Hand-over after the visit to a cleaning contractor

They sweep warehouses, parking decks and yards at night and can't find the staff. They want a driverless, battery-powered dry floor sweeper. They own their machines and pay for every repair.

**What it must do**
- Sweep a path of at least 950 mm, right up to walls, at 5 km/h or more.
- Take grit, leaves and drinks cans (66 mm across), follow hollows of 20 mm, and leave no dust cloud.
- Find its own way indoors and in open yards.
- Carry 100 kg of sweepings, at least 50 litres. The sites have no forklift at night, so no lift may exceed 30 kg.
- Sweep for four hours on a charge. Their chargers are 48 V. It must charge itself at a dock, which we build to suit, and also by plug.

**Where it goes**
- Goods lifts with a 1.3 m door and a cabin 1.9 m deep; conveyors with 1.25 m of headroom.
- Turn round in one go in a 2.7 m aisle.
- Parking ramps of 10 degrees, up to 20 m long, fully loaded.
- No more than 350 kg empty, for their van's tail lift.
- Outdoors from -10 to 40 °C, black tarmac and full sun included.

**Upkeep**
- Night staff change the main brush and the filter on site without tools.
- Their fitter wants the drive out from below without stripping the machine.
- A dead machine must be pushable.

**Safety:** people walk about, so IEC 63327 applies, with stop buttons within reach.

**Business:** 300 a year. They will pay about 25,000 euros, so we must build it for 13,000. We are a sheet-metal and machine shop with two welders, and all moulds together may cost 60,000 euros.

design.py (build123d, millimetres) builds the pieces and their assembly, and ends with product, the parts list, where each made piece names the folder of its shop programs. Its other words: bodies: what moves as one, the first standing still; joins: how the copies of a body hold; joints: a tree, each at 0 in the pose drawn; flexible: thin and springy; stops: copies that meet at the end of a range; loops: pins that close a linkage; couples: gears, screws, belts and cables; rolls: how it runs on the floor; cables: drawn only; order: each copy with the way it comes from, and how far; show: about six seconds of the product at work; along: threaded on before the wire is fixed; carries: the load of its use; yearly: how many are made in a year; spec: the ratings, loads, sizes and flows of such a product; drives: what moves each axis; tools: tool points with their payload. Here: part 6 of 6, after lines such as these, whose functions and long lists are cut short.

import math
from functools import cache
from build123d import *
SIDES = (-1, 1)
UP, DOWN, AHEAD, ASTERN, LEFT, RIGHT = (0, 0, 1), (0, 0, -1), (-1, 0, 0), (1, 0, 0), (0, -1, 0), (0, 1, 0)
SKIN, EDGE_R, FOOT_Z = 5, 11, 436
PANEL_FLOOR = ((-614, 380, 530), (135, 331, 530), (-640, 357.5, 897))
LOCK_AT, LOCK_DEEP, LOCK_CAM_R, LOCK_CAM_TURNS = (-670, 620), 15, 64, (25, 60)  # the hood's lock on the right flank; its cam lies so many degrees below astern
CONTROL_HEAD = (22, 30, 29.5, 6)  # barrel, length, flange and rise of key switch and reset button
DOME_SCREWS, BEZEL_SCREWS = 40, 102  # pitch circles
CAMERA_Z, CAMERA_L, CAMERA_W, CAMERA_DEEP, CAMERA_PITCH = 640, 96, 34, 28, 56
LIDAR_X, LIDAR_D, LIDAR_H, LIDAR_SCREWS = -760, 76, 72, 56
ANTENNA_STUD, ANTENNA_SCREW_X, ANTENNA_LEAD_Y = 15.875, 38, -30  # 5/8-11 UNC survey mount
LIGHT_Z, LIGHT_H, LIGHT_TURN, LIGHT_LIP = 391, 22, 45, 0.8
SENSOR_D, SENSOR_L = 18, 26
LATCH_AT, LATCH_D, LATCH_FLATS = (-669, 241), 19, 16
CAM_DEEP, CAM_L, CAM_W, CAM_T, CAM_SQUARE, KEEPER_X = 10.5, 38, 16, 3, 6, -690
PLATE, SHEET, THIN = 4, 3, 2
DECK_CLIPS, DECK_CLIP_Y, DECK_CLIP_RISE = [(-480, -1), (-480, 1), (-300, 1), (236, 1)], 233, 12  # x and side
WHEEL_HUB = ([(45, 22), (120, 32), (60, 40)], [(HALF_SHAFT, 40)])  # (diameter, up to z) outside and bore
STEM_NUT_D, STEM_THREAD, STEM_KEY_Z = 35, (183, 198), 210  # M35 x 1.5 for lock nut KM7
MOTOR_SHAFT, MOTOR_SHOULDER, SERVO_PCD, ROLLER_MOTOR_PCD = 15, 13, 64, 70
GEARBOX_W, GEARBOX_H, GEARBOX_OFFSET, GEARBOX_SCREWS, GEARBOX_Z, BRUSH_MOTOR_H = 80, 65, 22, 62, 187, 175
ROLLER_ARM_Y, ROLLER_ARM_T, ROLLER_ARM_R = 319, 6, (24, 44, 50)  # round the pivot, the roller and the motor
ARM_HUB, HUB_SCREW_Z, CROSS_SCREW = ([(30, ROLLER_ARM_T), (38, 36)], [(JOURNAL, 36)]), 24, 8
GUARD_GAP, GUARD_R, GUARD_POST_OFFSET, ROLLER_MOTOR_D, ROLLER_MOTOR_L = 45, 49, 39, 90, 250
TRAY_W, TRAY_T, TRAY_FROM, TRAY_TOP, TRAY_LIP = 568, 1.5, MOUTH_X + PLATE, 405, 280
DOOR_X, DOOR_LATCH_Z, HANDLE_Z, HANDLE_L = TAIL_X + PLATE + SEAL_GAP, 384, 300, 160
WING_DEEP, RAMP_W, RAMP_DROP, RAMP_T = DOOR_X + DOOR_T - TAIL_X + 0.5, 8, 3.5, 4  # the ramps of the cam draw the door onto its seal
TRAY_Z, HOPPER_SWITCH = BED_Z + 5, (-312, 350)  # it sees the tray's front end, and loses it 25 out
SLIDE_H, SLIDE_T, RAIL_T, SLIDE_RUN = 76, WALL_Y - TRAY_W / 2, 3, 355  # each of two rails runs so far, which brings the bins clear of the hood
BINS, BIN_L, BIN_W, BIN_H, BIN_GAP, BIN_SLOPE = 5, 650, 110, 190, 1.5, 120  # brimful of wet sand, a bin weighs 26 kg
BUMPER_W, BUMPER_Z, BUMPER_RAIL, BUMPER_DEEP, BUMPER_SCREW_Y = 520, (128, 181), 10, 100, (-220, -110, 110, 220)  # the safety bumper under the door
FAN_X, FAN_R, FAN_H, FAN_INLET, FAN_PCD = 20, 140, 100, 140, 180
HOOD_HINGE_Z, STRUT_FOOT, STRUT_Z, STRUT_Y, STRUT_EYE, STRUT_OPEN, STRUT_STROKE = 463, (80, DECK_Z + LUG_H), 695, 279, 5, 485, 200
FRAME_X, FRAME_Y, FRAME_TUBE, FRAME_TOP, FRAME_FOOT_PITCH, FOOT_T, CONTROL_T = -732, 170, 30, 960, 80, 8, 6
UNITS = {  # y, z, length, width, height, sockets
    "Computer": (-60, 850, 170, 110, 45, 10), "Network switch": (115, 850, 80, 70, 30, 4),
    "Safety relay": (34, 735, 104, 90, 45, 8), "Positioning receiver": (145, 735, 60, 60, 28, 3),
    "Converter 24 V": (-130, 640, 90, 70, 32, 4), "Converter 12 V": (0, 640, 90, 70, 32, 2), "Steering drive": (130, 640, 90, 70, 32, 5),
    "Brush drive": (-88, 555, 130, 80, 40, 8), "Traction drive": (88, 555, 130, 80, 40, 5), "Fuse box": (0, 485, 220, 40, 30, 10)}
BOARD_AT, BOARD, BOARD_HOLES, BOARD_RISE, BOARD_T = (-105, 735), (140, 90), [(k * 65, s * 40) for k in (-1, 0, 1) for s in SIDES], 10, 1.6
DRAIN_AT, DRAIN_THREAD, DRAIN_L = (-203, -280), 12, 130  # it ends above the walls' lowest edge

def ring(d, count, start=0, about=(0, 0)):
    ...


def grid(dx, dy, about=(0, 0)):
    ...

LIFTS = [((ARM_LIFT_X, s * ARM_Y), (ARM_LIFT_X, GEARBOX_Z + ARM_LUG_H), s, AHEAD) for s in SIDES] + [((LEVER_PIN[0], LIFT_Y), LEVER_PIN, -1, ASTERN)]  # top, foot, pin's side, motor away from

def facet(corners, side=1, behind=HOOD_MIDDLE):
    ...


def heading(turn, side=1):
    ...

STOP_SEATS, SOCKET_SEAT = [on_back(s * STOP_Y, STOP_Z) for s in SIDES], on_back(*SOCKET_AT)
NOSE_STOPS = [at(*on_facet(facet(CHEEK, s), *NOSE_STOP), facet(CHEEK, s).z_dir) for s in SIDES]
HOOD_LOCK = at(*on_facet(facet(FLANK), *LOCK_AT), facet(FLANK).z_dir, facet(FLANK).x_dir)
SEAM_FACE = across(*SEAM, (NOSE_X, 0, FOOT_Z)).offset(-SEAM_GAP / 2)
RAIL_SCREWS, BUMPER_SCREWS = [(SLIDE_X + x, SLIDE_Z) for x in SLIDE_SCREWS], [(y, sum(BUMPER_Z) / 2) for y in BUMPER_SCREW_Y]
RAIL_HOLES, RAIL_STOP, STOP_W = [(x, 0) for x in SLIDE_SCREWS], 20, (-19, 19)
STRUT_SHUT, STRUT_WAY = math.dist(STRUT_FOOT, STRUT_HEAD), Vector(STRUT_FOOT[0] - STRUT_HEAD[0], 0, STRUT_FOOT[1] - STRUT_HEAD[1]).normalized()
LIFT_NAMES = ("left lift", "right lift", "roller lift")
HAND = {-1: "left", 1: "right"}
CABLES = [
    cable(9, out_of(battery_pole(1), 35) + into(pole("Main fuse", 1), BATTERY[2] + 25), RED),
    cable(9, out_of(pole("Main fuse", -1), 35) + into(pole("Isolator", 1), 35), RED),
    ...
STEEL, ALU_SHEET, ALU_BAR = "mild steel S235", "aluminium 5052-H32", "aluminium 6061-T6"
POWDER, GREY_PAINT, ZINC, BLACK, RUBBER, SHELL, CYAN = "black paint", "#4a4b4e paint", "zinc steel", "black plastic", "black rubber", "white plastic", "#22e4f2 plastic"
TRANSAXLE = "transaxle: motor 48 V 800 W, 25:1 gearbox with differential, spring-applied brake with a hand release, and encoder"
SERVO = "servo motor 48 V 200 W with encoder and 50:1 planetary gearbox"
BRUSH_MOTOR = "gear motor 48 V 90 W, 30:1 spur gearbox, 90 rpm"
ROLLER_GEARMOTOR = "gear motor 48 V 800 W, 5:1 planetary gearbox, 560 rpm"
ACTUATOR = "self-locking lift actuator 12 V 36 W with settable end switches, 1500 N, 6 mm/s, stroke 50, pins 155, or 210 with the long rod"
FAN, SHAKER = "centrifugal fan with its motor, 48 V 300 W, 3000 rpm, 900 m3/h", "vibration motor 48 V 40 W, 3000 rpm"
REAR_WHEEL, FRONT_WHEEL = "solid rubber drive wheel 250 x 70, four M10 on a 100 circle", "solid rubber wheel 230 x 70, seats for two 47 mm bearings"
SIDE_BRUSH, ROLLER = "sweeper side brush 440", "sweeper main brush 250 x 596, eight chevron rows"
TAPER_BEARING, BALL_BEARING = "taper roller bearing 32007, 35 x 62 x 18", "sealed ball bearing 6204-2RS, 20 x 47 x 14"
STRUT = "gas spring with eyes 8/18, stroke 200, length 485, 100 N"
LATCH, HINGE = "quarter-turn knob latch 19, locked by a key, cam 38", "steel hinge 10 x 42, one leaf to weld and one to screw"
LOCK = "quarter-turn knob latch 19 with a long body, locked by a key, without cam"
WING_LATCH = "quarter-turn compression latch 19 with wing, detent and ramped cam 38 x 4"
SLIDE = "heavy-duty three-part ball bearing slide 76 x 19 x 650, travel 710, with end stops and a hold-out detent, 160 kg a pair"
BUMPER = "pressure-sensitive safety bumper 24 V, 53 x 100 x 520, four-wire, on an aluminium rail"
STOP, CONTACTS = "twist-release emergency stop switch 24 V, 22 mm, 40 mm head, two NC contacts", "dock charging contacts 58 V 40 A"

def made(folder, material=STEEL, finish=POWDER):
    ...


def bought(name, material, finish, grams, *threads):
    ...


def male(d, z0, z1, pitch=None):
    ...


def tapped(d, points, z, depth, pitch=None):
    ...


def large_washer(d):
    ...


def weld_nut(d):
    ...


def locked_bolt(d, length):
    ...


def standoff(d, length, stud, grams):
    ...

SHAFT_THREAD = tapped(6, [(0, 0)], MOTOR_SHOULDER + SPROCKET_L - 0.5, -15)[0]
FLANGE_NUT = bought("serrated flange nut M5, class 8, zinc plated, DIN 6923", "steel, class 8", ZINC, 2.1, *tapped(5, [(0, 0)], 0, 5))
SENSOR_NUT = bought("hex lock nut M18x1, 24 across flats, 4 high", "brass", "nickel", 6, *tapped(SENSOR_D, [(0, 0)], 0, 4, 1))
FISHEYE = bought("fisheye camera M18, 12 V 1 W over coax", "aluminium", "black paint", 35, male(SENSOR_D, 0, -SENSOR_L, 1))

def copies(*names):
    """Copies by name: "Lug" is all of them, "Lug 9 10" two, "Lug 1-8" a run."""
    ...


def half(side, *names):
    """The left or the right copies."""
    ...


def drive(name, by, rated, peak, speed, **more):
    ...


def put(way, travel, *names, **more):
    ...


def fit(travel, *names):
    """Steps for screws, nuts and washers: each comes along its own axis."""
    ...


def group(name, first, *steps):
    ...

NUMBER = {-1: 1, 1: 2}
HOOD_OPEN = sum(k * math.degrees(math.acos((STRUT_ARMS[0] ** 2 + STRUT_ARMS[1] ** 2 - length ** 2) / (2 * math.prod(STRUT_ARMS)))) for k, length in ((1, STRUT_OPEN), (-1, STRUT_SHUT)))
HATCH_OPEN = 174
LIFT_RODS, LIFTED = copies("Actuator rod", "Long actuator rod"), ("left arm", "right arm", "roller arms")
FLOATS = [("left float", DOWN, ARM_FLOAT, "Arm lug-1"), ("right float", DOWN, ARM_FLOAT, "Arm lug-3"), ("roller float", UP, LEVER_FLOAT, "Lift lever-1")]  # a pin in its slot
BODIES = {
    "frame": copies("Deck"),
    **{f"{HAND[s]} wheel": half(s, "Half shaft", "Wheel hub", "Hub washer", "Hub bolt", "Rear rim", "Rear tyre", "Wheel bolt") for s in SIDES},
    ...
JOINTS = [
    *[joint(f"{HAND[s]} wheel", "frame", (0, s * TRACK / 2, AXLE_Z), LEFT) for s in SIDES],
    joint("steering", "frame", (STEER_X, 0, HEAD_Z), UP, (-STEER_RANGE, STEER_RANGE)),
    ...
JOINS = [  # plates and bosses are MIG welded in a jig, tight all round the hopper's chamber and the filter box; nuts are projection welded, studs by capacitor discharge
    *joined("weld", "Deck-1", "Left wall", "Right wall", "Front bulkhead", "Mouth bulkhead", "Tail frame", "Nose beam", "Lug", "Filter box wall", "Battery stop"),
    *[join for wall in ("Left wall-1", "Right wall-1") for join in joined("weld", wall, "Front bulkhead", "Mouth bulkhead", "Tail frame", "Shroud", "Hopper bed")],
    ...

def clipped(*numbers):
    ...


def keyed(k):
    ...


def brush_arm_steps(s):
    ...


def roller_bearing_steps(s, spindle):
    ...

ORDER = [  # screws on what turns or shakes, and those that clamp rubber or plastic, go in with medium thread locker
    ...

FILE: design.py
    *fit(25, "Bush", "Deck grommet", "Wall grommet"),
    # steering
    group("head", "Steering head", put(DOWN, 40, "Taper cup 1"), put(UP, 30, "Taper cup 2"), put(DOWN, 40, "Taper cone 1"), put(DOWN, 20, "Stem seal")),
    put(DOWN, 200, "@head"), *fit(30, "Head screw"),
    group("fork", "Fork crown", put(UP, 30, "Steering stem", "Stop peg"), put(DOWN, 30, "Fork leg")), put(DOWN, 260, "@fork"),
    put(UP, 70, "Taper cone 2"), put(UP, 50, "Stem nut"), keyed(1), *fit(30, "Steering sprocket", "End washer 8", "Magnet bolt"),
    put(DOWN, 220, "Steering servo", "Servo shaft"), *fit(30, "Servo screw", "Pinion 1", "Shaft washer 1", "Shaft bolt 1"), {"put": copies("Steering chain"), "in_place": "opened"},  # at its joining link; the motor's screws are drawn tight once it is taut
    group("chain cover", "Steering cover", *fit(20, "Steering encoder", "Encoder screw"), *fit(60, "Encoder nut")), put(UP, 60, "@chain cover"), *fit(20, "Cover screw"),
    group("front wheel", "Front rim, Front tyre", put(LEFT, 30, "Bearing inner ring 1", "Bearing outer ring 1"), put(RIGHT, 70, "Wheel spacer"), put(RIGHT, 30, "Bearing inner ring 2", "Bearing outer ring 2"),
          *fit(20, "Spacer 1 2")), put(DOWN, 200, "@front wheel"), put(LEFT, 110, "Axle pin 1"), *fit(25, "End washer 1 2", "End bolt 1 2"),
    # roller
    put(DOWN, 400, "Actuator 3", "Long actuator rod"), *fit(40, "Long pin 3"), *clipped(3),
    group("lever", "Lever hub", put(LEFT, 20, "Lift lever 1"), put(RIGHT, 20, "Lift lever 2")), put(DOWN, 220, "@lever"), put(LEFT, 780, "Pivot shaft"), *fit(50, "Cross screw 1", "Long pin 6"), *clipped(6),
    group("drive arm", "Drive arm", *roller_bearing_steps(1, "Drive spindle"), put(RIGHT, 40, "Spacer 5"), keyed(2), put(RIGHT, 30, "Roller sprocket"), *fit(25, "End washer 7", "End bolt 7"),
          put(LEFT, 60, "Roller motor", "Roller motor shaft"), *fit(25, "Roller motor screw"), put(RIGHT, 30, "Pinion 2"), *fit(25, "Shaft washer 4", "Shaft bolt 4"),
          {"put": copies("Roller chain"), "in_place": "opened"}, *fit(20, "Guard post"), put(RIGHT, 60, "Chain guard"), *fit(20, "Guard screw")),
    put(RIGHT, 320, "@drive arm"), put(LEFT, 700, "Roller core", "Roller bristles"),
    group("end plate", "End plate", *fit(20, "Weld nut M4")), put(LEFT, 100, "@end plate"), *fit(20, "Star knob"),
    group("idler arm", "Idler arm", *roller_bearing_steps(-1, "Idler spindle"), put(LEFT, 20, "Shaft circlip")), put(LEFT, 140, "@idler arm"), *fit(50, "Cross knob", "Cross screw 2"),
    *[put((0, s, 0), 20, f"{name} {NUMBER[s]}") for name in ("Side flap", "Side strip") for s in SIDES], *fit(20, "Front flap", "Cross flap", "Cross strip", "Flap screw", "End flap screw"),
    # hatch, rear axle and side brushes
    group("hatch", "Hatch", put(RIGHT, 50, "Moving leaf", "Fixed leaf"), put(LEFT, 20, "Latch body", "Latch knob"), put(RIGHT, 20, "Latch nut 1"), put(RIGHT, 10, "Latch cam"), *fit(20, "Cam washer 1", "Cam screw 1")),
    {"put": ["@hatch"], "path": [[0, 0, 30], [0, -60, 0]]}, *fit(20, "Hinge screw"),  # in the shop it is hung open, and its cam turned shut afterwards
    put(ASTERN, 30, "Bumper rail", "Bumper"), *fit(20, "Bumper screw"), put(DOWN, 150, "Transaxle", "Half shaft", "Brake lever"), *fit(50, "Axle bolt", "Wheel hub", "Hub washer", "Hub bolt"),
    *[put((0, s, 0), 90, f"Rear rim {NUMBER[s]}", f"Rear tyre {NUMBER[s]}") for s in SIDES], *fit(30, "Wheel bolt"),
    put(DOWN, 150, "Contact block", "Contact pad"), *fit(40, "Contact screw", "Charge diode", "Diode screw", "Drain cock", "Hopper switch"), *fit(35, "Switch nut", "Clip post", "Loom clip", "Loom clip screw"),
    *[step for s in SIDES for step in brush_arm_steps(s)],
    # hopper and filter
    *[group(f"bin {k}", f"Bin pan {k}", put(LEFT, 20, f"Bin side {2 * k - 1}"), put(RIGHT, 20, f"Bin side {2 * k}"), put(LEFT, 150, f"Bin grip {2 * k - 1} {2 * k}")) for k in range(1, BINS + 1)],
    group("hopper", "Hopper tray", put(UP, 220, "Hopper lip"), put(ASTERN, 20, "Hopper door"), put(AHEAD, 700, "Door seal"), put(ASTERN, 20, "Hopper handle"), *fit(20, "Handle screw"),
          put(ASTERN, 20, "Wing body"), put(AHEAD, 20, "Wing body nut"),
          *[put((0, s, 0), 30, *[f"{name} rail {NUMBER[s]}" for name in ("Fixed", "Middle", "Drawer")]) for s in SIDES], *fit(20, "Tray screw"), *[put(UP, 220, f"@bin {k}") for k in range(1, BINS + 1)]),
    put(ASTERN, 760, "@hopper"), *fit(20, "Rail screw"),
    {"put": copies("Ramp cam"), "turn": {"at": [DOOR_X, 0, DOOR_LATCH_Z], "axis": ASTERN, "angle": 90}, "path": [[0, 0, 25], [-320, 0, 0], [0, 0, 300]]},  # in the shop it goes in on the door
    put(ASTERN, 30, "Wing knob"),
    put(UP, 200, "Filter"), group("clamp", "Filter clamp", *fit(20, "Weld stud 5-8"), put(UP, 20, "Shaker", "Shaker weight"), *fit(20, "Stud nut 5-8")), put(UP, 120, "@clamp"), *fit(180, "Filter knob"),
    group("lid", "Filter lid", put(DOWN, 20, "Lid gasket"), put(UP, 20, "Fan", "Impeller"), *fit(20, "Fan screw", "Gland", "Gland nut")), put(UP, 30, "@lid"), *fit(25, "Lid knob"),
    # skirt, battery and controls
    group("skirt", "Skirt", *[put(heading(LIGHT_TURN, s), 30, f"{HAND[s].title()} light") for s in SIDES], *fit(30, "Range sensor", "Sensor nut 1-10")),
    put(UP, 750, "@skirt"), *fit(20, "Limiter 1-8 17-20", "Cover washer 1-8", "Skirt screw"), put(RIGHT, 20, "Service cover"), *fit(20, "Service screw"),
    group("sensor frame", "Frame beam", put(DOWN, 30, "Frame upright"), put(DOWN, 30, "Frame foot"), put(UP, 30, "Lidar plate"), *fit(20, "Weld nut M5 1-4", "Weld stud 1-4", "Roof grommet")),
    put(UP, 80, "@sensor frame"), *fit(20, "Frame bolt"),
    group("controls", "Control plate", put(ASTERN, 30, *UNITS), *fit(20, "Unit screw", "Board standoff", "Vehicle board", "Board screw")), put(ASTERN, 50, "@controls"), *fit(80, "Stud nut 1-4"),
    put(UP, 60, "Main fuse", "Isolator", "Contactor"), *fit(20, "Switchgear screw"),
    put(UP, 400, "Battery"), group("strap", "Battery strap", put(DOWN, 260, "Strap pad")), put(UP, 260, "@strap"), *fit(20, "Strap bolt"),
    group("mast", "Sensor mast", *fit(30, "Dome lidar", "Front camera"), *fit(80, "Dome bezel"), *fit(20, "Sensor screw", "Bezel screw")), put(UP, 80, "@mast"), *fit(20, "Mast screw"),
    # hood and nose
    *[group(f"{HAND[s]} panel", f"Side panel {NUMBER[s]}", put(-facet(PANEL_FLOOR, s).z_dir, 20, f"Panel stud {6 * NUMBER[s] - 5}-{6 * NUMBER[s]}")) for s in SIDES],
    *[group(f"antenna {k}", f"Antenna base {k}", *fit(30, f"Antenna {k}", f"Antenna bolt {k}")) for k in (1, 2)],
    group("hood", "Hood", *[put(facet(PANEL_FLOOR, s).z_dir, 60, f"@{HAND[s]} panel") for s in SIDES], *fit(20, "Lead grommet"), put(UP, 40, "@antenna 1"), put(UP, 40, "@antenna 2"),
          put(Plane(STOP_SEATS[0]).z_dir, 40, "Stop button 1 2", "Stop head 1 2"),
          *fit(140, "Panel nut"), *fit(35, "Tapping screw", "Stop contacts 1 2", "Charging socket", "Key switch", "Reset button", "Socket nut", "Rear camera", "Sensor nut 13"),
          *fit(35, "Limiter 9-16", "Hood bracket", "Strut bracket", "Cover washer 9-16", "Bracket screw", "Bracket nut"),
          put(STRUT_WAY, 100, "Strut tube", "Strut rod"), *fit(16, "Short pin 3 4"), *clipped(11, 12)),
    put(UP, 600, "@hood"), *fit(16, "Hinge pin", "Short pin 1 2"), *clipped(7, 8, 9, 10),
    group("nose", "Nose", *fit(30, "Nose insert 1 2"), *[{"put": half(s, "Nose insert 3 4"), "path": [[0, 0, 30], [0, -s * 80, 0], [300, 0, 0]]} for s in SIDES],
          put(Plane(HOOD_LOCK).z_dir, 30, "Lock body", "Lock knob"), {"put": copies("Latch nut 2"), "path": [list(Plane(HOOD_LOCK).z_dir * -200), [300, 0, 0]]},
          {"put": copies("Lock cam"), "path": [list(Plane(HOOD_LOCK).z_dir * -(CAM_T + 0.2)), [100, 0, 0]]},
          *[{"put": copies(name), "path": [list(Plane(HOOD_LOCK).z_dir * -200), [300, 0, 0]]} for name in ("Cam washer 2", "Cam screw 2")],
          *fit(30, "Side camera", "Sensor nut 11 12"),
          *[put(Plane(seat).z_dir, 40, f"Stop button {k}", f"Stop head {k}") for k, seat in enumerate(NOSE_STOPS, 3)], *[{"put": copies(f"Stop contacts {k}"), "path": [list(Plane(seat).z_dir * -200), [300, 0, 0]]} for k, seat in enumerate(NOSE_STOPS, 3)], put(SEAM_FACE.z_dir, 60, "Seam seal")),
    put(AHEAD, 650, "@nose"), *fit(30, "Nose screw"),
    group("plinth", "Plinth", *fit(20, "Roof lidar", "Cap post", "Lidar screw", "Post screw"), put(DOWN, 80, "Plinth seal")), put(UP, 80, "@plinth"), *fit(80, "Plinth screw"), *fit(20, "Lidar cap", "Cap screw"),
    put(DOWN, 120, "Brush disc", "Brush bristles"), *fit(50, "Brush washer", "Brush screw"),
]

product = {
    "name": "Driverless floor sweeper",
    "yearly": 300,
    "pieces": {
        "Deck": made("deck"),
        "Left wall": made("left_wall"),
        "Right wall": made("right_wall"),
        "Front bulkhead": made("front_bulkhead"),
        "Mouth bulkhead": made("mouth_bulkhead"),
        "Tail frame": made("tail_frame"),
        "Shroud": made("shroud"),
        "Nose beam": made("nose_beam"),
        "Hopper bed": made("hopper_bed"),
        "Lug": made("lug"),
        "Hinge post": made("hinge_post"),
        "Hatch keeper": made("hatch_keeper"),
        "Pivot boss": made("pivot_boss"),
        "Arm tube": made("arm_tube"),
        "Filter box wall": made("filter_box_wall"),
        "Filter box rim": made("filter_box_rim"),
        "Battery stop": made("battery_stop"),
        "Gusset": made("gusset"),
        "Tube stay": made("tube_stay"),
        "Axle pad": made("axle_pad"),
        "Hopper guide": made("hopper_guide"),
        "Cover post": made("cover_post"),
        "Nut plate M6": made("nut_plate_m6"),
        "Nut plate M8": made("nut_plate_m8"),
        "Weld nut M4": weld_nut(4),
        "Weld nut M5": weld_nut(5),
        "Weld nut M6": weld_nut(6),
        "Bush": bought("flanged composite bush 20 x 23 x 16.5, flange 30", "mild steel strip with sintered bronze and PTFE lining", "tin-plated steel", 16),
        "Deck grommet": bought("rubber grommet for a 64 mm hole, 4 mm panel", "rubber", RUBBER, 9),
        "Roof grommet": bought("rubber grommet for a 25 mm hole, 4 mm panel", "rubber", RUBBER, 3),
        "Wall grommet": bought("rubber grommet for a 44 mm hole, 4 mm panel", "rubber", RUBBER, 6),
        "Loom clip": bought("nylon P-clip for a 30 mm loom, M4", "pa6", BLACK, 5),
        "Loom clip screw": {"bought": "ISO7380 M4x6"},
        "Clip post": standoff(4, DECK_CLIP_RISE, PLATE, 4),
        "Transaxle": bought(TRANSAXLE, "aluminium case, steel gears", "dark grey paint", 17500),
        "Half shaft": bought(TRANSAXLE, "alloy steel 42CrMo4", "steel", 880, tapped(10, [(0, 0)], WHEEL_HUB[1][0][1] - 0.5, -25)[0]),
        "Brake lever": bought(TRANSAXLE, "steel", "red paint", 130),
        "Axle bolt": {"bought": "ISO4017 M8x16"},
        "Wheel hub": made("wheel_hub", STEEL, ZINC),
        "Hub washer": large_washer(10),
        "Hub bolt": locked_bolt(10, 20),
        "Rear rim": bought(REAR_WHEEL, "steel", "black paint", 2700),
        "Rear tyre": bought(REAR_WHEEL, "rubber", RUBBER, 1900),
        "Wheel bolt": {"bought": "ISO4017 M10x16"},
        "Steering head": made("steering_head", STEEL, ZINC),
        "Head screw": {"bought": "ISO7380 M8x20"},
        "Stem seal": bought("rotary shaft seal 45 x 62 x 7, type A, nbr", "rubber", RUBBER, 27),
        "Taper cup": bought(TAPER_BEARING, "bearing steel 100Cr6", "ground steel", 76),
        "Taper cone": bought(TAPER_BEARING, "bearing steel 100Cr6", "ground steel", 140),
        "Stem nut": bought("self-locking shaft nut KM7, M35x1.5", "steel", "steel", 60, *tapped(STEM_NUT_D, [(0, 0)], 0, 8, 1.5)),
        "Steering stem": made("steering_stem", "structural steel S355"),
        "Fork crown": made("fork_crown"),
        "Fork leg": made("fork_leg"),
        "Stop peg": made("stop_peg"),
        "Key": bought("parallel key DIN6885 A 6 x 6 x 22", "steel C45", "steel", 6),
        "Steering sprocket": bought("hub sprocket for 06B-1 chain, 30 teeth, 25 long, finish bored 20 with keyway", "steel C45", "steel", 440),
        "Magnet bolt": bought("M8 x 16 hexagon bolt with a diametric encoder magnet in its head", "stainless steel", "steel", 12, male(8, 0, -16)),
        "Steering servo": bought(SERVO, "aluminium and steel", "black paint", 3500, *tapped(6, ring(SERVO_PCD, 4), 0, -14)),
        "Servo shaft": bought(SERVO, "steel", "steel", 140, SHAFT_THREAD),
        "Servo screw": {"bought": "ISO7380 M6x16"},
        "Pinion": bought("hub sprocket for 06B-1 chain, 15 teeth, 25 long, finish bored 15 with keyway", "steel C45", "steel", 168),
        "Steering chain": bought("06B-1 roller chain with a joining link, 62 pitches", "steel", "grey steel", 240),
        "Steering cover": made("steering_cover"),
        "Cover screw": {"bought": "ISO7380 M4x6"},
        "Steering encoder": bought("contactless absolute angle sensor 5 V 0.1 W, 14 bit", "pbt", BLACK, 40),
        "Encoder screw": {"bought": "ISO7380 M3x8"},
        "Encoder nut": {"bought": "ISO10511 M3"},
        "Front rim": bought(FRONT_WHEEL, "cast iron", "black paint", 3000),
        "Front tyre": bought(FRONT_WHEEL, "rubber", RUBBER, 1700),
        "Bearing inner ring": bought(BALL_BEARING, "bearing steel 100Cr6", "ground steel", 32),
        "Bearing outer ring": bought(BALL_BEARING, "bearing steel 100Cr6", "ground steel", 74),
        "Wheel spacer": made("wheel_spacer", STEEL, ZINC),
        "Spacer": made("spacer", STEEL, ZINC),
        "Axle pin": made("axle_pin", "steel C45", ZINC),
        "End washer": large_washer(8),
        "End bolt": locked_bolt(8, 16),
        "Shaft washer": large_washer(6),
        "Shaft bolt": locked_bolt(6, 12),
        "Brush arm": made("brush_arm"),
        "Arm lug": made("arm_lug"),
        "Gearbox guard": made("gearbox_guard"),
        "Brush motor": bought(BRUSH_MOTOR, "aluminium and steel", "black paint", 3400, *tapped(6, grid(GEARBOX_SCREWS, GEARBOX_SCREWS, (-GEARBOX_OFFSET, 0)), 0, -14)),
        "Brush shaft": bought(BRUSH_MOTOR, "steel", "steel", 140, SHAFT_THREAD),
        "Brush motor screw": {"bought": "ISO7380 M6x12"},
        "Brush hub": made("brush_hub", ALU_BAR, POWDER),
        "Brush disc": bought(SIDE_BRUSH, "PP", BLACK, 900),
        "Brush bristles": bought(SIDE_BRUSH, "nylon bristles", "#141414 plastic", 550),
        "Brush washer": large_washer(6),
        "Brush screw": {"bought": "ISO7380 M6x40"},
        "Actuator": bought(ACTUATOR, "aluminium and zinc", "dark grey paint", 673),
        "Actuator rod": bought(ACTUATOR, "stainless steel", "chrome", 217),
        "Long actuator rod": bought(ACTUATOR, "stainless steel", "chrome", 310),
        "Long pin": bought("grooved clevis pin 6 x 32, for an E-clip", "free-cutting steel", ZINC, 8),
        "Hinge pin": bought("grooved clevis pin 6 x 14, for an E-clip", "free-cutting steel", ZINC, 4),
        "Short pin": bought("grooved clevis pin 6 x 12, for an E-clip", "free-cutting steel", ZINC, 4),
        "Pin clip": {"bought": "DIN6799 5"},
        "Pivot shaft": made("pivot_shaft", "alloy steel 42CrMo4", ZINC),
        "Arm hub": made("arm_hub"),
        "Lever hub": made("lever_hub"),
        "Drive arm": made("drive_arm"),
        "Idler arm": made("idler_arm"),
        "Lift lever": made("lift_lever"),
        "Cross screw": {"bought": "ISO4762 M8x40"},
        "Cross knob": bought("star knob 32, M8x40 stud of class 8.8 with a locking patch", "pa6 with a steel stud", BLACK, 28, male(CROSS_SCREW, 0, -40)),
        "Bearing housing": made("bearing_housing", ALU_BAR, "anodised aluminium"),
        "Housing screw": {"bought": "ISO7380 M6x12"},
        "Bore circlip": {**bought("bore circlip DIN 472 47 x 1.75", "spring steel", "blackened spring steel", 6.5), "flexible": True},
        "Shaft circlip": {**bought("shaft circlip DIN 471 20 x 1.2", "spring steel", "blackened spring steel", 1.3), "flexible": True},
        "Drive spindle": made("drive_spindle", "steel C45", ZINC),
        "Idler spindle": made("idler_spindle", "steel C45", ZINC),
        "Roller core": bought(ROLLER, "PP", BLACK, 2000),
        "Roller bristles": bought(ROLLER, "nylon bristles", "#141414 plastic", 1700),
        "Roller motor": bought(ROLLER_GEARMOTOR, "aluminium and steel", "black paint", 6300, *tapped(6, ring(ROLLER_MOTOR_PCD, 4), 0, -14)),
        "Roller motor shaft": bought(ROLLER_GEARMOTOR, "steel", "steel", 140, SHAFT_THREAD),
        "Roller motor screw": {"bought": "ISO7380 M6x16"},
        "Roller sprocket": bought("hub sprocket for 06B-1 chain, 19 teeth, 25 long, finish bored 20 with keyway", "steel C45", "steel", 230),
        "Roller chain": bought("06B-1 roller chain with a joining link, 70 pitches", "steel", "grey steel", 273),
        "Guard post": standoff(6, GUARD_GAP, ROLLER_ARM_T, 28),
        "Chain guard": made("chain_guard"),
        "Guard screw": {"bought": "ISO7380 M6x10"},
        "End plate": made("end_plate"),
        "Star knob": bought("star knob 32, M6x12 stud, DIN 6336", "pa6 with a steel stud", BLACK, 15, male(6, 0, -12)),
        "Side flap": made("side_flap", "rubber NR", RUBBER),
        "Front flap": made("front_flap", "rubber NR", RUBBER),
        "Cross flap": made("cross_flap", "rubber NR", RUBBER),
        "Side strip": made("side_strip", STEEL, ZINC),
        "Cross strip": made("cross_strip", STEEL, ZINC),
        "Flap screw": {"bought": "ISO7380 M4x10"},
        "End flap screw": {"bought": "ISO7380 M4x12"},

        "Fixed rail": bought(SLIDE, "steel", ZINC, 1630, *tapped(6, RAIL_HOLES, 0, RAIL_T)),
        "Middle rail": bought(SLIDE, "steel", ZINC, 1750),
        "Drawer rail": bought(SLIDE, "steel", ZINC, 1050, *tapped(6, RAIL_HOLES, SLIDE_T, -RAIL_T)),
        "Rail screw": {"bought": "ISO7380 M6x8"},
        "Tray screw": {"bought": "ISO7380 M6x8"},
        "Hopper tray": made("hopper_tray", STEEL, GREY_PAINT),
        "Hopper lip": made("hopper_lip", STEEL, GREY_PAINT),
        "Hopper door": made("hopper_door", STEEL, GREY_PAINT),
        "Door seal": bought("self-adhesive hollow sponge seal 9 x 8, EPDM, 0.04 N a mm when flattened to 6, cut to 1660", "foam", "black foam", 25),
        "Hopper handle": bought("bow handle 160 mm, M6 bushes", "pa6", BLACK, 60, *tapped(6, [(s * HANDLE_L / 2, 0) for s in SIDES], 0, 12)),
        "Handle screw": {"bought": "ISO7380 M6x12"},
        "Wing body": bought(WING_LATCH, "zinc", "black paint", 22, male(LATCH_D, 0, 0.2 - WING_DEEP, 1)),
        "Wing body nut": bought(WING_LATCH, "steel", ZINC, 4, *tapped(LATCH_D, [(0, 0)], 0, 3, 1)),
        "Wing knob": bought(WING_LATCH, "zinc", "black paint", 55),
        "Ramp cam": bought(WING_LATCH, "steel", ZINC, 32),
        "Bin pan": made("bin_pan", ALU_SHEET, "aluminium"),
        "Bin side": made("bin_side", ALU_SHEET, "aluminium"),
        "Bin grip": made("bin_grip", ALU_BAR, "aluminium"),
        "Drain cock": bought("long drain cock with a cross handle, M12", "brass", "black paint", 210, male(DRAIN_THREAD, 0, -PLATE)),
        "Bumper rail": bought(BUMPER, "aluminium", "aluminium", 500, *tapped(6, BUMPER_SCREWS, 0, BUMPER_RAIL - 1)),
        "Bumper": bought(BUMPER, "foam", "black foam", 350),
        "Bumper screw": {"bought": "ISO7380 M6x12"},
        "Latch body": bought(LATCH, "zinc", "black paint", 20, male(LATCH_D, 0, 0.2 - CAM_DEEP, 1)),
        "Latch nut": bought(LATCH, "steel", ZINC, 4, *tapped(LATCH_D, [(0, 0)], 0, 3, 1)),
        "Latch knob": bought(LATCH, "zinc", "black paint", 40, *tapped(4, [(0, 0)], -CAM_DEEP - CAM_T, CAM_T + 6)),
        "Lock body": bought(LOCK, "zinc", "black paint", 24, male(LATCH_D, 0, 0.2 - LOCK_DEEP, 1)),
        "Lock knob": bought(LOCK, "zinc", "black paint", 42, *tapped(4, [(0, 0)], -LOCK_DEEP - CAM_T, CAM_T + 6)),
        "Latch cam": bought(LATCH, "steel", ZINC, 16),
        "Lock cam": made("lock_cam", STEEL, ZINC),
        "Cam washer": large_washer(4),
        "Cam screw": {"bought": "ISO7380 M4x8"},
        "Hopper switch": bought("inductive safety switch M18, 24 V 1 W, range 8", "brass", "nickel", 60, male(SENSOR_D, 30, -19, 1)),
        "Switch nut": SENSOR_NUT,
        "Filter": bought("pleated panel filter 430 x 424 x 75, 4.2 m2, moulded sealing frame", "polyester media, polyurethane frame", "#e6e2d4 plastic", 2800),
        "Filter clamp": made("filter_clamp"),
        "Filter knob": bought("star knob 32, M6x90 stud with a locking patch", "pa6 with a steel stud", BLACK, 31, male(6, 0, -90)),
        "Shaker": bought(SHAKER, "aluminium and steel", "black paint", 900),
        "Shaker weight": bought(SHAKER, "steel", "steel", 115),
        "Filter lid": made("filter_lid", ALU_SHEET, "aluminium"),
        "Lid gasket": made("lid_gasket", "foam", "black foam"),
        "Lid knob": bought("star knob 32, M5x10 stud", "pa6 with a steel stud", BLACK, 13, male(5, 0, -10)),
        "Fan": bought(FAN, "aluminium and steel", "dark grey paint", 5200, *tapped(6, ring(FAN_PCD, 4, 45), 0, 9)),
        "Impeller": bought(FAN, "aluminium", "aluminium", 850),
        "Fan screw": {"bought": "ISO7380 M6x10"},
        "Gland": {"bought": "GLAND M16"},
        "Gland nut": bought("hex lock nut M16x1.5, 19 across flats, 2.8 high", "brass", "nickel", 3, *tapped(16, [(0, 0)], 0, 2.8, 1.5)),
        "Hatch": made("hatch", STEEL, GREY_PAINT),
        "Fixed leaf": bought(HINGE, "mild steel S235", "black paint", 42),
        "Moving leaf": bought(HINGE, "mild steel S235", "black paint", 19),
        "Hinge screw": {"bought": "ISO7380 M4x8"},
        "Service cover": made("service_cover", STEEL, GREY_PAINT),
        "Service screw": {"bought": "ISO7380 M6x10"},
        "Skirt": made("skirt", "HDPE", "#4a4b4e plastic"),
        "Left light": bought("moulded LED light bar 12 V 5 W, left", "silicone", CYAN, 100),
        "Right light": bought("moulded LED light bar 12 V 5 W, right", "silicone", CYAN, 100),
        "Range sensor": bought("ultrasonic range sensor M18, 12 V 0.4 W, looped bus", "pbt", "#77787c plastic", 25, male(SENSOR_D, 0, -SENSOR_L, 1)),
        "Side camera": FISHEYE,
        "Rear camera": FISHEYE,
        "Sensor nut": SENSOR_NUT,
        "Cover washer": large_washer(6),
        "Skirt screw": {"bought": "ISO7380 M6x16"},
        "Limiter": bought("compression limiter for M6, 10 x 6.6 x 5", "steel", ZINC, 1.7),
        "Battery": bought("LiFePO4 battery 48 V 100 Ah, steel case, with protection board, heater for charging in frost, thermistors, and sockets for a remote switch and for CAN", "steel", "#27415f paint", 41000),
        "Battery strap": made("battery_strap"),
        "Strap bolt": {"bought": "ISO4017 M8x16"},
        "Strap pad": bought("self-adhesive rubber pad 25 x 25 x 6", "rubber", RUBBER, 4),
        "Main fuse": bought("fuse holder with fuse 80 A 58 V", "pbt", BLACK, 120),
        "Isolator": bought("battery isolator switch 48 V 150 A", "pa6", "red plastic", 220),
        "Contactor": bought("contactor 48 V 100 A with a mirror contact, coil 24 V 4 W with diode", "pa6", BLACK, 400),
        "Switchgear screw": {"bought": "ISO7380 M4x8"},
        "Frame foot": made("frame_foot"),
        "Frame upright": made("frame_upright"),
        "Frame beam": made("frame_beam"),
        "Lidar plate": made("lidar_plate"),
        "Frame bolt": {"bought": "ISO4017 M8x20"},
        "Control plate": made("control_plate", ALU_SHEET, "aluminium"),
        "Weld stud": bought("capacitor-discharge weld stud M5 x 12 in steel, ISO 13918 type PT", "mild steel S235", "steel", 2, male(5, 1.5, 12)),
        "Stud nut": FLANGE_NUT,
        "Computer": bought("fanless navigation computer 24 V 60 W, two CAN buses, inertial unit, cellular link", "aluminium and plastic", "black paint", 1300),
        "Network switch": bought("Ethernet switch 24 V 4 W, with power to the lidars", "aluminium and plastic", "dark grey paint", 200),
        "Safety relay": bought("two-channel safety relay 24 V 3 W, four input circuits, monitored manual reset, feedback loop, contacts 10 A", "aluminium and plastic", "yellow plastic", 400),
        "Positioning receiver": bought("two-antenna RTK satellite receiver 5 V 2 W, USB", "aluminium and plastic", "aluminium", 140),
        "Converter 24 V": bought("DC converter 48 V to 24 V 150 W", "aluminium and plastic", "aluminium", 380),
        "Converter 12 V": bought("DC converter 48 V to 12 V 150 W", "aluminium and plastic", "aluminium", 380),
        "Steering drive": bought("servo drive 48 V 15 A, CAN", "aluminium and plastic", "black paint", 330),
        "Brush drive": bought("five-channel motor driver 48 V, 40 A, 15 A and three of 6 A, CAN", "aluminium and plastic", "black paint", 750),
        "Traction drive": bought("traction controller 48 V 60 A, brake output, CAN", "aluminium and plastic", "black paint", 800),
        "Fuse box": bought("ten-way fuse box and bus bar 48 V 100 A", "aluminium and plastic", BLACK, 350),
        "Unit screw": {"bought": "ISO7380 M4x8"},
        "Board standoff": standoff(3, BOARD_RISE, CONTROL_T, 2),
        "Vehicle board": made("vehicle_board", "FR4", "green plastic"),
        "Board screw": {"bought": "ISO7380 M3x6"},
        "Contact block": bought(CONTACTS, "pa6", BLACK, 220),
        "Contact pad": bought(CONTACTS, "copper", "copper", 25),
        "Contact screw": {"bought": "ISO4762 M4x12"},
        "Charge diode": bought("potted ideal-diode module 80 V 50 A", "aluminium and plastic", "black paint", 90),
        "Diode screw": {"bought": "ISO7380 M4x8"},
        "Sensor mast": made("sensor_mast"),
        "Mast screw": {"bought": "ISO7380 M6x12"},
        "Dome lidar": bought("dome lidar 24 V 7 W, 360 by 59 degrees", "aluminium", "#0b0b0d plastic", 270, *tapped(3, ring(DOME_SCREWS, 3, 60), 0, 8)),
        "Dome bezel": made("dome_bezel", "ASA", BLACK),
        "Front camera": bought("stereo depth camera 5 V 3 W", "aluminium", "#0b0b0d plastic", 110, *tapped(3, [(0, s * CAMERA_PITCH / 2) for s in SIDES], -CAMERA_DEEP, 8)),
        "Sensor screw": {"bought": "ISO7380 M3x8"},
        "Bezel screw": {"bought": "ISO7380 M3x6"},
        "Tapping screw": {"bought": "TAPPING 4.2x16"},
        "Nose": made("nose", "HDPE", SHELL),
        "Nose insert": bought("flanged knurled press-in insert M6 for plastics", "brass", "brass", 5, *tapped(6, [(0, 0)], -SKIN, SKIN + 2)),
        "Nose screw": {"bought": "ISO4762 M6x16"},
        "Seam seal": bought("hollow sponge seal 10 x 16, EPDM, with ten push-in darts, 1560 long", "foam", "black foam", 35),
        "Plinth seal": bought("self-adhesive EPDM foam tape 3 x 3, cut to 560", "foam", "black foam", 1),
        "Plinth": made("plinth", "ASA", SHELL),
        "Plinth screw": {"bought": "ISO4762 M5x75"},
        "Roof lidar": bought("spinning lidar 24 V 8 W, 16 lines", "aluminium", "#2e2f33 paint", 520, *tapped(3, ring(LIDAR_SCREWS, 3, 60), 0, 8)),
        "Lidar screw": {"bought": "ISO7380 M3x10"},
        "Cap post": made("cap_post", ALU_BAR, POWDER),
        "Lidar cap": made("lidar_cap", ALU_SHEET, "#66676b paint"),
        "Cap screw": {"bought": "ISO10642 M4x10"},
        "Post screw": {"bought": "ISO7380 M4x10"},
        "Hood": made("hood", "HDPE", SHELL),
        "Side panel": made("side_panel", ALU_SHEET, "#76777b paint"),
        "Panel stud": bought("capacitor-discharge weld stud M5 x 12 in aluminium, ISO 13918 type PT", "aluminium 5754", "aluminium", 0.7, male(5, 1.5, 12)),
        "Panel nut": FLANGE_NUT,
        "Lead grommet": bought("membrane grommet IP67 for a 16 mm hole, 5 mm panel, cable 3 to 5", "EPDM rubber", RUBBER, 1.5),
        "Antenna base": made("antenna_base", "ASA", BLACK),
        "Antenna": bought("survey satellite antenna 5 V 0.2 W, 5/8-11 mount", "asa", "white plastic", 380, *tapped(ANTENNA_STUD, [(0, 0)], 0, 14, 25.4 / 11)),
        "Antenna bolt": bought("low-head mounting bolt 5/8-11 x 5/8", "stainless steel", "steel", 36, male(ANTENNA_STUD, 0, -16, 25.4 / 11)),
        "Stop button": bought(STOP, "pa6", "yellow plastic", 14, male(22, 0, -13, 1.5)),
        "Stop head": bought(STOP, "pa6", "red plastic", 14),
        "Stop contacts": bought(STOP, "pa6", "grey plastic", 32, *tapped(22, [(0, 0)], 0, 9, 1.5)),
        "Charging socket": bought("charging socket M22 58 V 30 A with cap, and two interlock contacts that the plug opens", "pa6", BLACK, 45, male(22, 0, -30, 1)),
        "Key switch": bought("key switch M22, 48 V 1 A, two positions, IP67", "zinc", "chrome", 55, male(22, 0, -CONTROL_HEAD[1], 1)),
        "Reset button": bought("lit push button M22, 24 V 0.5 W, one NO contact, IP67", "pa6", "blue plastic", 20, male(22, 0, -CONTROL_HEAD[1], 1)),
        "Socket nut": bought("hex lock nut M22x1, 26 across flats, 2.5 high", "brass", "nickel", 4, *tapped(22, [(0, 0)], 0, 2.5, 1)),
        "Hood bracket": made("hood_bracket"),
        "Strut bracket": made("strut_bracket"),
        "Bracket screw": {"bought": "ISO7380 M6x20"},
        "Bracket nut": {"bought": "ISO7040 M6"},
        "Strut tube": bought(STRUT, "mild steel S235", "black paint", 158),
        "Strut rod": bought(STRUT, "steel C35", "chrome", 115),
    },
    "bodies": BODIES,
    "joins": JOINS,
    "joints": JOINTS,
    "stops": [{"joint": "hood", "at": 0, "between": ["Hood-1", "Skirt-1"]}, {"joint": "hood", "at": round(HOOD_OPEN - 0.05, 1), "between": ["Strut rod-1", "Strut tube-1"]},
              {"joint": "hatch", "at": 0, "between": ["Hatch-1", "Hatch keeper-1"]}, {"joint": "hatch", "at": HATCH_OPEN, "between": ["Hatch-1", "Skirt-1"]},
              {"joint": "hopper", "at": SLIDE_RUN, "between": ["Drawer rail-1", "Middle rail-1"]},
              *[{"joint": f"{HAND[s]} slide", "at": end, "between": half(s, "Middle rail", "Fixed rail")} for s in SIDES for end in (0, SLIDE_RUN)],
              *[{"joint": name + ".slide", "at": end, "between": [f"Long pin-{k}", slotted]} for k, (name, way, length, slotted) in enumerate(FLOATS, 4) for end in (0, length)]],
    "loops": [*[{"between": [name, pin], "at": [foot[0], top[1], foot[1]], "axis": RIGHT} for name, (pin, *_), (top, foot, *_) in zip(LIFT_NAMES, FLOATS, LIFTS)],
              *[{"between": [f"{HAND[s]} strut rod", "frame"], "at": [STRUT_FOOT[0], s * STRUT_Y, STRUT_FOOT[1]], "axis": RIGHT} for s in SIDES]],
    "couples": [{"follows": "steering servo", "drive": "steering", "between": ["Pinion-1", "Steering sprocket-1"], "belt": "Steering chain-1"},
                {"follows": "roller motor", "drive": "roller", "between": ["Pinion-2", "Roller sprocket-1"], "belt": "Roller chain-1"}],
    "drives": [*[drive(f"{HAND[s]} wheel", ["Transaxle-1", *half(s, "Half shaft")], 27, 68, 720, brake=True) for s in SIDES],
               drive("steering", ["Steering servo-1", "Servo shaft-1"], 54, 80, 60),  # the drive limits the current to this peak
               *[drive(f"{HAND[s]} brush", half(s, "Brush motor", "Brush shaft"), 8, 16, 540) for s in SIDES],
               drive("roller", ["Roller motor-1", "Roller motor shaft-1"], 15, 30, 2650),  # 442 rpm, 5.8 m/s at the tips
               *[drive(name, [case, ram], 1500, 1500, 6, brake=True) for name, case, ram in zip(LIFT_NAMES, copies("Actuator"), LIFT_RODS)],  # no brake: the screw locks itself
               drive("fan", ["Fan-1", "Impeller-1"], 0.95, 2, 18000), drive("shaker", ["Shaker-1", "Shaker weight-1"], 0.12, 0.3, 18000)],
    "tools": [{"on": "Hopper tray-1", "at": [0, 0, TRAY_Z + TRAY_T], "payload_kg": 100}],
    "rolls": {"along": AHEAD, "wheels": [["front wheel", "Front tyre-1"], ["left wheel", "Rear tyre-1"], ["right wheel", "Rear tyre-2"]]},
    "carries": [{"on": copies("Bin pan"), "newtons": 1000}],
    # Rails: the key switch turns the battery on at its protection board; it gives 48 V through the 80 A fuse and the service isolator. The standing rail (48 V, 40 A) feeds the converters,
    #   and takes the charge (30 A) from the capped socket, or from the dock through the charge diode, behind which the pads are dead. Every way of the fuse box has its own fuse.
    #   The drive rail (48 V, 80 A) comes through the contactor. 24 V, 6 A: computer, switch and safety relay; the switch feeds the lidars, the computer the four cameras and the receiver (5 V).
    #   12 V, 12 A: the vehicle board, which makes 5 V and 3.3 V. The lift rail (12 V, 10 A) leaves the board at "lift stop", and comes back through two contacts of the safety relay in series.
    # Drivers: traction drive (60 A): transaxle motor, 49 A peak, with brake output and encoder input. Steering drive (15 A): servo, 8 A peak, and its encoder.
    #   Brush drive: roller 40 A peak, fan 15 A, each side brush 4 A, shaker 2 A. Vehicle board: three lifts of 3 A, each with a fuse and a shunt, two lights, three strings of range sensors, steering encoder.
    #   One CAN bus runs from the computer through the three drives and ends on the board; the other brings it the battery's charge, temperatures and warnings.
    #   Each cable holds all the cores of its load, 4 mm2 for traction and roller; the red ones and the battery's return are single, 16 mm2.
    #   The ties that bind the looms and hold the leads under the hood's roof are not drawn
    # Lifts: the end switches are set once, to the ends of each range. Lowered, each pin runs on into its slot, and the brush follows the floor and its own wear.
    # Stop: the safety relay's inputs are all four buttons in series with the charging socket's interlock contacts, the hopper switch, the bumper, and the computer's watchdog, which opens if it hangs or if anything comes inside its stopping distance.
    #   The relay drops the contactor and the lift rail, and the brake closes. Only the reset button arms it again, and only while the contactor's mirror contact shows it open.
    #   Astern the machine runs at 0.3 m/s, watched by the rear camera and two range sensors, and stops within the bumper's stroke.
    "cables": CABLES,
    "order": ORDER,
    "show": [{"move": {"left lift": -19, "right lift": -19, "roller lift": 26, "steering": 55, **{name + ".slide": 0 for name, *_ in FLOATS}}, "seconds": 1.2},
             {"move": {"left lift": 4, "right lift": 4, "roller lift": 0, "steering": 0}, "seconds": 1},
             {"move": {"left lift": 18, "right lift": 18, "roller lift": -18, "left float.slide": 14.1, "right float.slide": 14.1, "roller float.slide": 18}, "seconds": 0.6},
             {"move": {"roll": 900, "left brush": 1080, "right brush": 1080, "roller": 3600, "fan": 3600}, "seconds": 3, "steady": True},
             {"move": {"steering": -45, "shaker": 1440, "left brush": 1440, "right brush": 1440}, "seconds": 1}],
    "spec": {"grams": 300000,
             "size": [1670, 1100, 1109], "volts": 48,
             "watts": 2000, "run_hours": 4},  # 2000 W on a ramp; sweeping on the level takes 1050 (drive 250, roller 300, side brushes 100, fan 300, controls 100), 4.2 of the battery's 4.8 kWh in 4 h
}
